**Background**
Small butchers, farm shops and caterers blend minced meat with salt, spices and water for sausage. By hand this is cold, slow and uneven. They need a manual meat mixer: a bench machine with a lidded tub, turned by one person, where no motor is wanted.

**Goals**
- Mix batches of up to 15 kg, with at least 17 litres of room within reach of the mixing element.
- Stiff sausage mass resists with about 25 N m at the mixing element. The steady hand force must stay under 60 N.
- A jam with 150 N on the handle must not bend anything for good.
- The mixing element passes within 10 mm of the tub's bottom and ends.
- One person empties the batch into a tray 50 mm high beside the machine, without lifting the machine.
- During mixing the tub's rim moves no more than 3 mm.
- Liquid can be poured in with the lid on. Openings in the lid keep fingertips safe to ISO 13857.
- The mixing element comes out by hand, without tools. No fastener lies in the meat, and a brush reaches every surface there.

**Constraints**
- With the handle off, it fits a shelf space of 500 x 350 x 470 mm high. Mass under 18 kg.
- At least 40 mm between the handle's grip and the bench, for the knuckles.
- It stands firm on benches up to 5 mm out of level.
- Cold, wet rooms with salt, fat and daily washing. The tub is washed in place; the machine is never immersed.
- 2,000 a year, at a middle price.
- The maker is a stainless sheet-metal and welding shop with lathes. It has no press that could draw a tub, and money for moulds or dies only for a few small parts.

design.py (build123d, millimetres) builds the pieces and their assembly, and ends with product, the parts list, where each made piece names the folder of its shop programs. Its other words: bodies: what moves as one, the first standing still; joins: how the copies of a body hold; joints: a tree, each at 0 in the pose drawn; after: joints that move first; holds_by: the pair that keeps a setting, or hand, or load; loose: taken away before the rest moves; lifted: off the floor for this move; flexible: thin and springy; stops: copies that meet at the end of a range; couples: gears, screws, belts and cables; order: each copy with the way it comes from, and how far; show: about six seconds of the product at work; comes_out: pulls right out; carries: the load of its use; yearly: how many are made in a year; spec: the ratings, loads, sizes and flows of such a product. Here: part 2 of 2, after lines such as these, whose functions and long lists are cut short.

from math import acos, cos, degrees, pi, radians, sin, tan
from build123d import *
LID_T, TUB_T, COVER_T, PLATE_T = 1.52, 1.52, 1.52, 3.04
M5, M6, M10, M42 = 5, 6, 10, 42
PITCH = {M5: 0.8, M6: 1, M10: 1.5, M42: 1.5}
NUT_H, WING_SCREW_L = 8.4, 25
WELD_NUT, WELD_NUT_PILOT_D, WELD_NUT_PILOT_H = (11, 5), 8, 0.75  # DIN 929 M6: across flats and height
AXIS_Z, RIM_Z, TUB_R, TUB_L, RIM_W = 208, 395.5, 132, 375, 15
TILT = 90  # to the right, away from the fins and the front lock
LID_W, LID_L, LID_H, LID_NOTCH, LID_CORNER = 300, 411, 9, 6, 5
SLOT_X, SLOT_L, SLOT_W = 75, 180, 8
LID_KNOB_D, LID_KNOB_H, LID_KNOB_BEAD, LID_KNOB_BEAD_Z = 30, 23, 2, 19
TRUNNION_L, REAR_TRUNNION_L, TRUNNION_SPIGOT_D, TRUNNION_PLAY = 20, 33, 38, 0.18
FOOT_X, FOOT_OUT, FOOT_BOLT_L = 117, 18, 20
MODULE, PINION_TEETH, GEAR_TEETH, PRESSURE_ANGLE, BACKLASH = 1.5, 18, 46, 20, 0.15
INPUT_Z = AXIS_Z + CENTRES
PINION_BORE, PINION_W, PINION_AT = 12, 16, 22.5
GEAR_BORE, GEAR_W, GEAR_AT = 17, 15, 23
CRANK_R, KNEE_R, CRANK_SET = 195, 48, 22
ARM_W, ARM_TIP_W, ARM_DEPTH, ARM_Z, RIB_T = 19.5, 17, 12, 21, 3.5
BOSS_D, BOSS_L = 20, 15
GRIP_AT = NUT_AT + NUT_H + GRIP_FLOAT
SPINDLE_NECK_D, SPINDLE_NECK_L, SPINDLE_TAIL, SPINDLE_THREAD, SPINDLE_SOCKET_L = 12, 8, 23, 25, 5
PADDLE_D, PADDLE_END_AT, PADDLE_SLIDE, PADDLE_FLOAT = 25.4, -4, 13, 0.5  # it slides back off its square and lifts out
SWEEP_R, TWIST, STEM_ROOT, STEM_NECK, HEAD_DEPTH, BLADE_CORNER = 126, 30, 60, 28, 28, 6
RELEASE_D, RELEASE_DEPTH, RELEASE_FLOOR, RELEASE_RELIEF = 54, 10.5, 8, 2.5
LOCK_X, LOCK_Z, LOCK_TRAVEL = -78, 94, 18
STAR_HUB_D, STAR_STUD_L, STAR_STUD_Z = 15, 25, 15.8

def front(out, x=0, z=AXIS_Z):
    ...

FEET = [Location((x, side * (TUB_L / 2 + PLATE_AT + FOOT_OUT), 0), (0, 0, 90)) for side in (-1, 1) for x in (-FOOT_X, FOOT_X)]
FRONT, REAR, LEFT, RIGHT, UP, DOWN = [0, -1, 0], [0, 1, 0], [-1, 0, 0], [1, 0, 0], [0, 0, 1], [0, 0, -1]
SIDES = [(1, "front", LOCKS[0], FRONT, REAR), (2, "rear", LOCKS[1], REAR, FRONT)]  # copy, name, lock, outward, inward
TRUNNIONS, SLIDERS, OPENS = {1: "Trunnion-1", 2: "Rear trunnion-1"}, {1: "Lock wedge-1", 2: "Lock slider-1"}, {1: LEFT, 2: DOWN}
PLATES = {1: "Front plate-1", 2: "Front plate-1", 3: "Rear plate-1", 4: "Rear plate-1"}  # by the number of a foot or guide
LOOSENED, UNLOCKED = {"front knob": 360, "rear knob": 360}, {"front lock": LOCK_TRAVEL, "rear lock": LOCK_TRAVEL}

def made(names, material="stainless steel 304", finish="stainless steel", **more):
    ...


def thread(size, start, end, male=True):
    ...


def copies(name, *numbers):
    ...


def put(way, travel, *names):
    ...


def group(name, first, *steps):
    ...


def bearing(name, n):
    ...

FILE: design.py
def screwed(way, *numbers):
    return [put(way, 20, *copies(name, *numbers)) for name in ("Lock washer", "Screw")]

def stand_steps(n, side, outward, inward):
    pair = (2 * n - 1, 2 * n)
    gearbox_side = [put(RIGHT, 10, *copies("Weld nut")), put(LEFT, 10, *copies("Weld nut", 3, 4)), put(outward, 20, "Plate seat-1")]
    return [
        # Feet and knobs are moulded round their bolts, not pushed on
        *[group(f"foot {k}", f"Foot bolt, thread lock-{k}", put(DOWN, 20, f"Foot-{k}")) for k in pair],
        group(f"{side} knob", f"Knob stud-{n}", put(outward, 30, f"Star knob-{n}")),
        group(f"{side} stand", f"{side.title()} plate-1", put(inward, 20, f"Pivot ring-{n}", *copies("Lock guide", *pair)),
              *(gearbox_side if side == "front" else []), put(UP, 25, *copies("Nut", *pair)),
              put(inward, 20, f"Pivot bush-{n}"), put(inward, 20, SLIDERS[n]), put(outward, 20, f"@{side} knob"),
              *[put(DOWN, 30, f"@foot {k}") for k in pair]),
    ]


product = {
    "name": "Manual meat mixer, 22 L, with tilting tub",
    "yearly": 2000,
    "pieces": {
        **made(["Front plate", "Rear plate", "Tub wrap", "End wall", "Gearbox cover", "Lid"], finish="brushed stainless steel"),
        **made(["Pivot ring", "Tie rod", "Lock guide", "Lock wedge", "Lock slider", "Lock lug", "Lock quadrant", "Trunnion", "Fin",
                "Paddle shaft", "End blade", "Middle blade", "Plate seat", "Cover seat", "Cover doubler"]),
        **made(["Rear trunnion"], threads=thread(M42, [0, 0, REAR_TRUNNION_L], [0, 0, REAR_TRUNNION_L - RELEASE_DEPTH])),
        **made(["Release knob"], "acetal (POM)", "black plastic", threads=thread(M42, [0, 0, -RELEASE_DEPTH], [0, 0, -RELEASE_RELIEF], male=False)),
        **made(["Lid knob"], finish="polished stainless steel"),
        # The two shafts that reach into the meat are hardened like a knife, ground and passivated; input shaft and spindle stay soft
        **made(["Output shaft", "Stub shaft", "Input shaft"], "stainless steel 420"),
        **made(["Grip spindle"], "stainless steel 420", threads=thread(M10, [0, 0, -SPINDLE_TAIL], [0, 0, SPINDLE_THREAD - SPINDLE_TAIL])),
        **made(["Crank"], "aluminium A380", "polished aluminium",
               threads=thread(M10, *[[0, -CRANK_R, ARM_Z + CRANK_SET + side * BOSS_L / 2] for side in (1, -1)], male=False)),
        **made(["Pinion", "Gear"], "case-hardening steel 16MnCr5", "blackened steel"),
        **made(["Grip", "Star knob"], "bakelite", "black plastic"),
        **made(["Pivot bush"], "acetal (POM)", "white plastic"),
        **made(["Foot"], "rubber NBR", "black rubber"),
        **made(["Rating label"], "PET", "white plastic"),
        "Screw": {"bought": "ISO7045 M6x12", "finish": "stainless steel"},
        "Lid screw": {"bought": "ISO7045 M5x10", "finish": "stainless steel"},
        "Foot bolt, thread lock": {"bought": "ISO4017 M10x20", "finish": "stainless steel"},
        "Knob stud": {"bought": "ISO4017 M6x25", "finish": "stainless steel"},
        "Nut": {"bought": "ISO4032 M10", "finish": "stainless steel"},
        "Weld nut": {"bought": "weld nut DIN 929 M6", "material": "stainless steel 304", "finish": "stainless steel",
                     "threads": thread(M6, [0, 0, -WELD_NUT_PILOT_H], [0, 0, WELD_NUT[1]], male=False)},
        "Lock washer": {"bought": "split lock washer DIN 127 for M6", "material": "stainless steel", "finish": "stainless steel"},
        "Small lock washer": {"bought": "split lock washer DIN 127 for M5", "material": "stainless steel", "finish": "stainless steel"},
        "Wing screw": {"bought": "wing screw DIN 316 M5x25", "material": "stainless steel", "finish": "stainless steel",
                       "threads": thread(M5, [0, 0, 0], [0, 0, -WING_SCREW_L])},
        "Pinion key": {"bought": "parallel key DIN 6885 A 4x4x14", "material": "steel C45", "finish": "steel"},
        "Gear key": {"bought": "parallel key DIN 6885 A 5x5x14", "material": "steel C45", "finish": "steel"},
        **{name: {"bought": size, "material": "stainless spring steel 301", "finish": "stainless steel", "flexible": True}
           for name, size in (("Circlip", "internal circlip DIN 472 37x1.5"), ("Pivot circlip", "external circlip DIN 471 44x1.75"))},
        "Stub clip": {"bought": "DIN6799 8", "material": "stainless spring steel 301", "finish": "stainless steel", "flexible": True},
        "Lip seal": {"bought": "springless shaft lip seal 20x30x5, food-grade NBR", "material": "rubber NBR", "finish": "blue rubber"},
        **{f"{name} bearing {ring} ring": {"bought": size, "material": "stainless steel", "finish": "stainless steel"}
           for name, size in (("Tub", "ball bearing 61904-2RS 20x37x9"), ("Cover", "BEARING 6002"), ("Plate", "BEARING 6000"))
           for ring in ("inner", "outer")},
    },
    "bodies": {
        "stand": ["Front plate-1"],
        "tub": ["Tub wrap-1", *TRUNNIONS.values(), "Lock lug-1", "Lock quadrant-1", "Release knob-1",
                *[copy for name in ("End wall", "Fin", "Lip seal", "Tub bearing outer ring", "Circlip", "Pivot circlip") for copy in copies(name)]],
        "paddle": ["Paddle shaft-1", "Stub shaft-1", "Stub clip-1", "Output shaft-1", "Gear-1", "Gear key-1", "Cover bearing inner ring-1",
                   *[copy for name in ("End blade", "Middle blade", "Tub bearing inner ring") for copy in copies(name)]],
        "crank": ["Input shaft-1", "Pinion-1", "Pinion key-1", "Plate bearing inner ring-1", "Cover bearing inner ring-2",
                  "Crank-1", "Wing screw-1", "Small lock washer-1", "Grip spindle-1", "Nut-5"],
        "grip": ["Grip-1"],
        "lid": ["Lid-1", "Lid knob-1", "Lid screw-1", "Small lock washer-2"],
        **{f"{side} slider": [SLIDERS[n]] for n, side, *_ in SIDES},
        **{f"{side} knob": [f"Star knob-{n}", f"Knob stud-{n}"] for n, side, *_ in SIDES},
        **{f"foot {n}": [f"Foot-{n}", f"Foot bolt, thread lock-{n}"] for n in PLATES},
    },
    "joins": [
        # TIG welds in jigs, dressed smooth in the tub; trunnions, pivot rings and gearbox seats are bored afterwards
        *[[a, b, "weld"] for n, side, *_ in SIDES for a, b in (
            (f"End wall-{n}", "Tub wrap-1"), (TRUNNIONS[n], f"End wall-{n}"), (f"Fin-{n}", "Tub wrap-1"),
            (f"End blade-{n}", "Paddle shaft-1"), (f"Middle blade-{n}", "Paddle shaft-1"), (f"Cover seat-{n}", "Cover doubler-1"),
            (f"Pivot ring-{n}", f"{side.title()} plate-1"))],
        ["Lock lug-1", "End wall-1", "weld"],  # short stitches along its arc, its back and the top of its horn
        ["Lock quadrant-1", "End wall-2", "weld"],  # short stitches along its inner edge
        ["Plate seat-1", "Front plate-1", "weld"],
        *[[f"Lock guide-{n}", plate, "weld"] for n, plate in PLATES.items()],  # a 2 mm fillet, along the outer edge only
        *[[f"Nut-{n}", plate, "weld"] for n, plate in PLATES.items()],  # tacked at their corners
        ["Cover doubler-1", "Gearbox cover-1", "weld"],  # spot welds
        *[[copy, "Front plate-1", "weld"] for copy in copies("Weld nut", 1, 2, 3, 4)],  # projection welds
        *[[f"Pivot bush-{n}", f"Pivot ring-{n}", "press"] for n in (1, 2)],
        *[[f"{name}-{n}", copy, "press"] for n, copy in TRUNNIONS.items() for name in ("Lip seal", "Tub bearing outer ring")],
        *[[copy, "Output shaft-1", "press"] for copy in ("Gear-1", "Cover bearing inner ring-1")],
        *[[copy, "Input shaft-1", "press"] for copy in ("Pinion-1", "Cover bearing inner ring-2")],
        ["Plate bearing outer ring-1", "Plate seat-1", "press"],
        *[[f"Foot-{n}", f"Foot bolt, thread lock-{n}", "overmould"] for n in PLATES],
        *[[f"Star knob-{n}", f"Knob stud-{n}", "overmould"] for n in (1, 2)],
        ["Rating label-1", "Gearbox cover-1", "glue"],
    ],
    "joints": [
        {"name": "crank", "type": "hinge", "on": "stand", "moves": "crank", "at": front(PINION_AT, z=INPUT_Z).position, "axis": REAR},
        {"name": "grip", "type": "hinge", "on": "crank", "moves": "grip", "at": front(GRIP_AT, z=INPUT_Z - CRANK_R).position, "axis": REAR},
        # Two of the paddle's three bearings sit in the tub, on the axis that it tilts about
        {"name": "paddle", "type": "hinge", "on": "stand", "moves": "paddle", "at": front(GEAR_AT).position, "axis": REAR},
        {"name": "tilt", "type": "hinge", "on": "stand", "moves": "tub", "at": [0, 0, AXIS_Z], "axis": REAR, "range": [0, TILT],
         "after": {**LOOSENED, **UNLOCKED}, "holds_by": ["Lock slider-1", "Lock quadrant-1"]},
        # The lid lies on the tub's rim, not on the stand, and is put aside before the tub tilts
        {"name": "lid", "type": "slide", "on": "stand", "moves": "lid", "at": [0, 0, RIM_Z], "axis": UP, "range": [0, 200], "loose": True},
        *[{"name": f"{side} lock", "type": "slide", "on": "stand", "moves": f"{side} slider", "at": lock.position,
           "axis": OPENS[n], "range": [0, LOCK_TRAVEL], "after": {f"{side} knob": 360}, "holds_by": [f"Star knob-{n}", f"{side.title()} plate-1"]}
          for n, side, lock, *_ in SIDES],
        *[{"name": f"{side} knob", "type": "screw", "on": f"{side} slider", "moves": f"{side} knob", "at": lock.position,
           "axis": outward, "pitch": PITCH[M6], "range": [0, 360 * (STAR_STUD_L - STAR_STUD_Z - PLATE_T) / PITCH[M6]], "comes_out": True}
          for n, side, lock, outward, _ in SIDES],
        # The feet level the stand by up to 8 mm with their nuts still full; a polyamide patch on each bolt keeps the setting
        *[{"name": f"foot {n}", "type": "screw", "on": "stand", "moves": f"foot {n}", "at": place.position, "axis": DOWN, "pitch": PITCH[M10],
           "range": [0, 360 * (FOOT_BOLT_L - PLATE_T) / PITCH[M10]], "comes_out": True, "lifted": True} for n, place in enumerate(FEET, 1)],
    ],

    "stops": [
        {"joint": "tilt", "at": 0, "between": ["Lock lug-1", "Lock guide-1"]},
        {"joint": "tilt", "at": TILT, "between": ["Tub wrap-1", "Tie rod-2"]},
        {"joint": "front lock", "at": 0, "between": ["Lock wedge-1", "Lock lug-1"]},
        {"joint": "rear lock", "at": 0, "between": ["Knob stud-2", "Rear plate-1"]},
        *[{"joint": f"{side} lock", "at": LOCK_TRAVEL, "between": [f"Knob stud-{n}", f"{side.title()} plate-1"]} for n, side, *_ in SIDES],
        *[{"joint": f"foot {n}", "at": 0, "between": [f"Foot bolt, thread lock-{n}", plate]} for n, plate in PLATES.items()],
    ],

    "couples": [{"follows": "paddle", "drive": "crank", "ratio": -PINION_TEETH / GEAR_TEETH, "between": ["Gear-1", "Pinion-1"]}],
    "order": [
        group("tub", "Tub wrap-1", put(RIGHT, 20, *copies("Fin")),
              *[put(outward, 30, copy) for n, _, _, outward, _ in SIDES for copy in (f"End wall-{n}", TRUNNIONS[n])],
              put(FRONT, 30, "Lock lug-1"), put(REAR, 30, "Lock quadrant-1"),
              *[put(inward, 20, f"Lip seal-{n}") for n, *_, inward in SIDES],
              *[put(outward, 40, *names) for n, _, _, outward, _ in SIDES for names in (bearing("Tub", n), [f"Circlip-{n}"])]),
        group("paddle", "Paddle shaft-1", put(UP, 20, "End blade-1"), put(DOWN, 20, "End blade-2"),
              put(LEFT, 20, "Middle blade-1"), put(RIGHT, 20, "Middle blade-2")),
        group("release", "Stub shaft-1", put(REAR, 30, "Release knob-1"), put(UP, 20, "Stub clip-1")),
        group("cover", "Gearbox cover-1", put(REAR, 50, "Cover doubler-1"), put(REAR, 50, *copies("Cover seat"))),
        *[step for n, side, _, outward, inward in SIDES for step in stand_steps(n, side, outward, inward)],
        group("output", "Output shaft-1", put(RIGHT, 10, "Gear key-1"), put(FRONT, 35, "Gear-1"), put(FRONT, 20, *bearing("Cover", 1))),
        group("input", "Input shaft-1", put(UP, 10, "Pinion key-1"), put(REAR, 35, "Pinion-1"), put(FRONT, 40, *bearing("Cover", 2))),
        group("handle", "Grip spindle-1", put(REAR, 140, "Grip-1"), put(REAR, 30, "Nut-5")),
        group("crank", "Crank-1", put(FRONT, 25, "@handle")),
        group("lid", "Lid-1", put(UP, 10, "Lid knob-1"), put(DOWN, 20, "Small lock washer-2"), put(DOWN, 20, "Lid screw-1")),
        {"put": ["@rear stand"]},
        put(FRONT, 20, *copies("Tie rod")),
        *screwed(REAR, 3, 4),
        put(FRONT, 40, "@tub"),
        put(FRONT, 30, "@front stand"),
        *screwed(FRONT, 1, 2),
        *[put(outward, 40, f"Pivot circlip-{n}") for n, _, _, outward, _ in SIDES],
        put(FRONT, 20, *bearing("Plate", 1)),
        put(FRONT, 70, "@output"),  # a sleeve over the square guards the seal's lip
        put(FRONT, 50, "@input"),  # gears and keys are packed with water-resistant food-grade grease, NSF H1, NLGI 2
        put(FRONT, 70, "@cover"),  # a bead of food-grade silicone shuts the play under its roof and sides
        *screwed(LEFT, 5, 6),
        *screwed(RIGHT, 7, 8),
        {"put": ["@paddle"], "path": [[0, PADDLE_SLIDE, 0], [0, 0, 330]]},
        put(REAR, 80, "@release"),
        put(FRONT, 10, "Rating label-1"),
        put(FRONT, 25, "@crank"),
        put(FRONT, 30, "Small lock washer-1"),
        put(FRONT, 30, "Wing screw-1"),
        put(UP, 30, "@lid"),
    ],
    "show": [
        {"move": {"crank": 540}, "seconds": 1.3, "steady": True},
        {"move": {"crank": 1080, "lid": 200}, "seconds": 1.5, "steady": True},
        {"move": LOOSENED, "seconds": 0.5},
        {"move": UNLOCKED, "seconds": 0.5},
        {"move": {"tilt": TILT}, "seconds": 1.5},
        {"move": {"rear lock": 0}, "seconds": 0.4},
        {"move": {"rear knob": 0}, "seconds": 0.4},
    ],
    "carries": [{"on": ["Tub wrap-1"], "newtons": 150}],  # a 15 kg batch
    "spec": {
        "size": [LID_W, None, RIM_Z + LID_T + LID_KNOB_H],
        "work": [{"drive": "crank", "by": "hand", "out": "paddle", "travel": 360 * PINION_TEETH / GEAR_TEETH, "newtons": 25000}],  # N mm
        "flows": [{"of": "water", "bar": 0, "in": [SLOT_X, 0, RIM_Z], "out": [0, 0, AXIS_Z - SWEEP_R / 2], "bore": 6}],  # poured in at a slot
        "loads": [{"joint": "paddle", "newton_metres": 25}, {"joint": "crank", "newtons": 150}],  # mixing; a hand's full force at a stall
    },
}
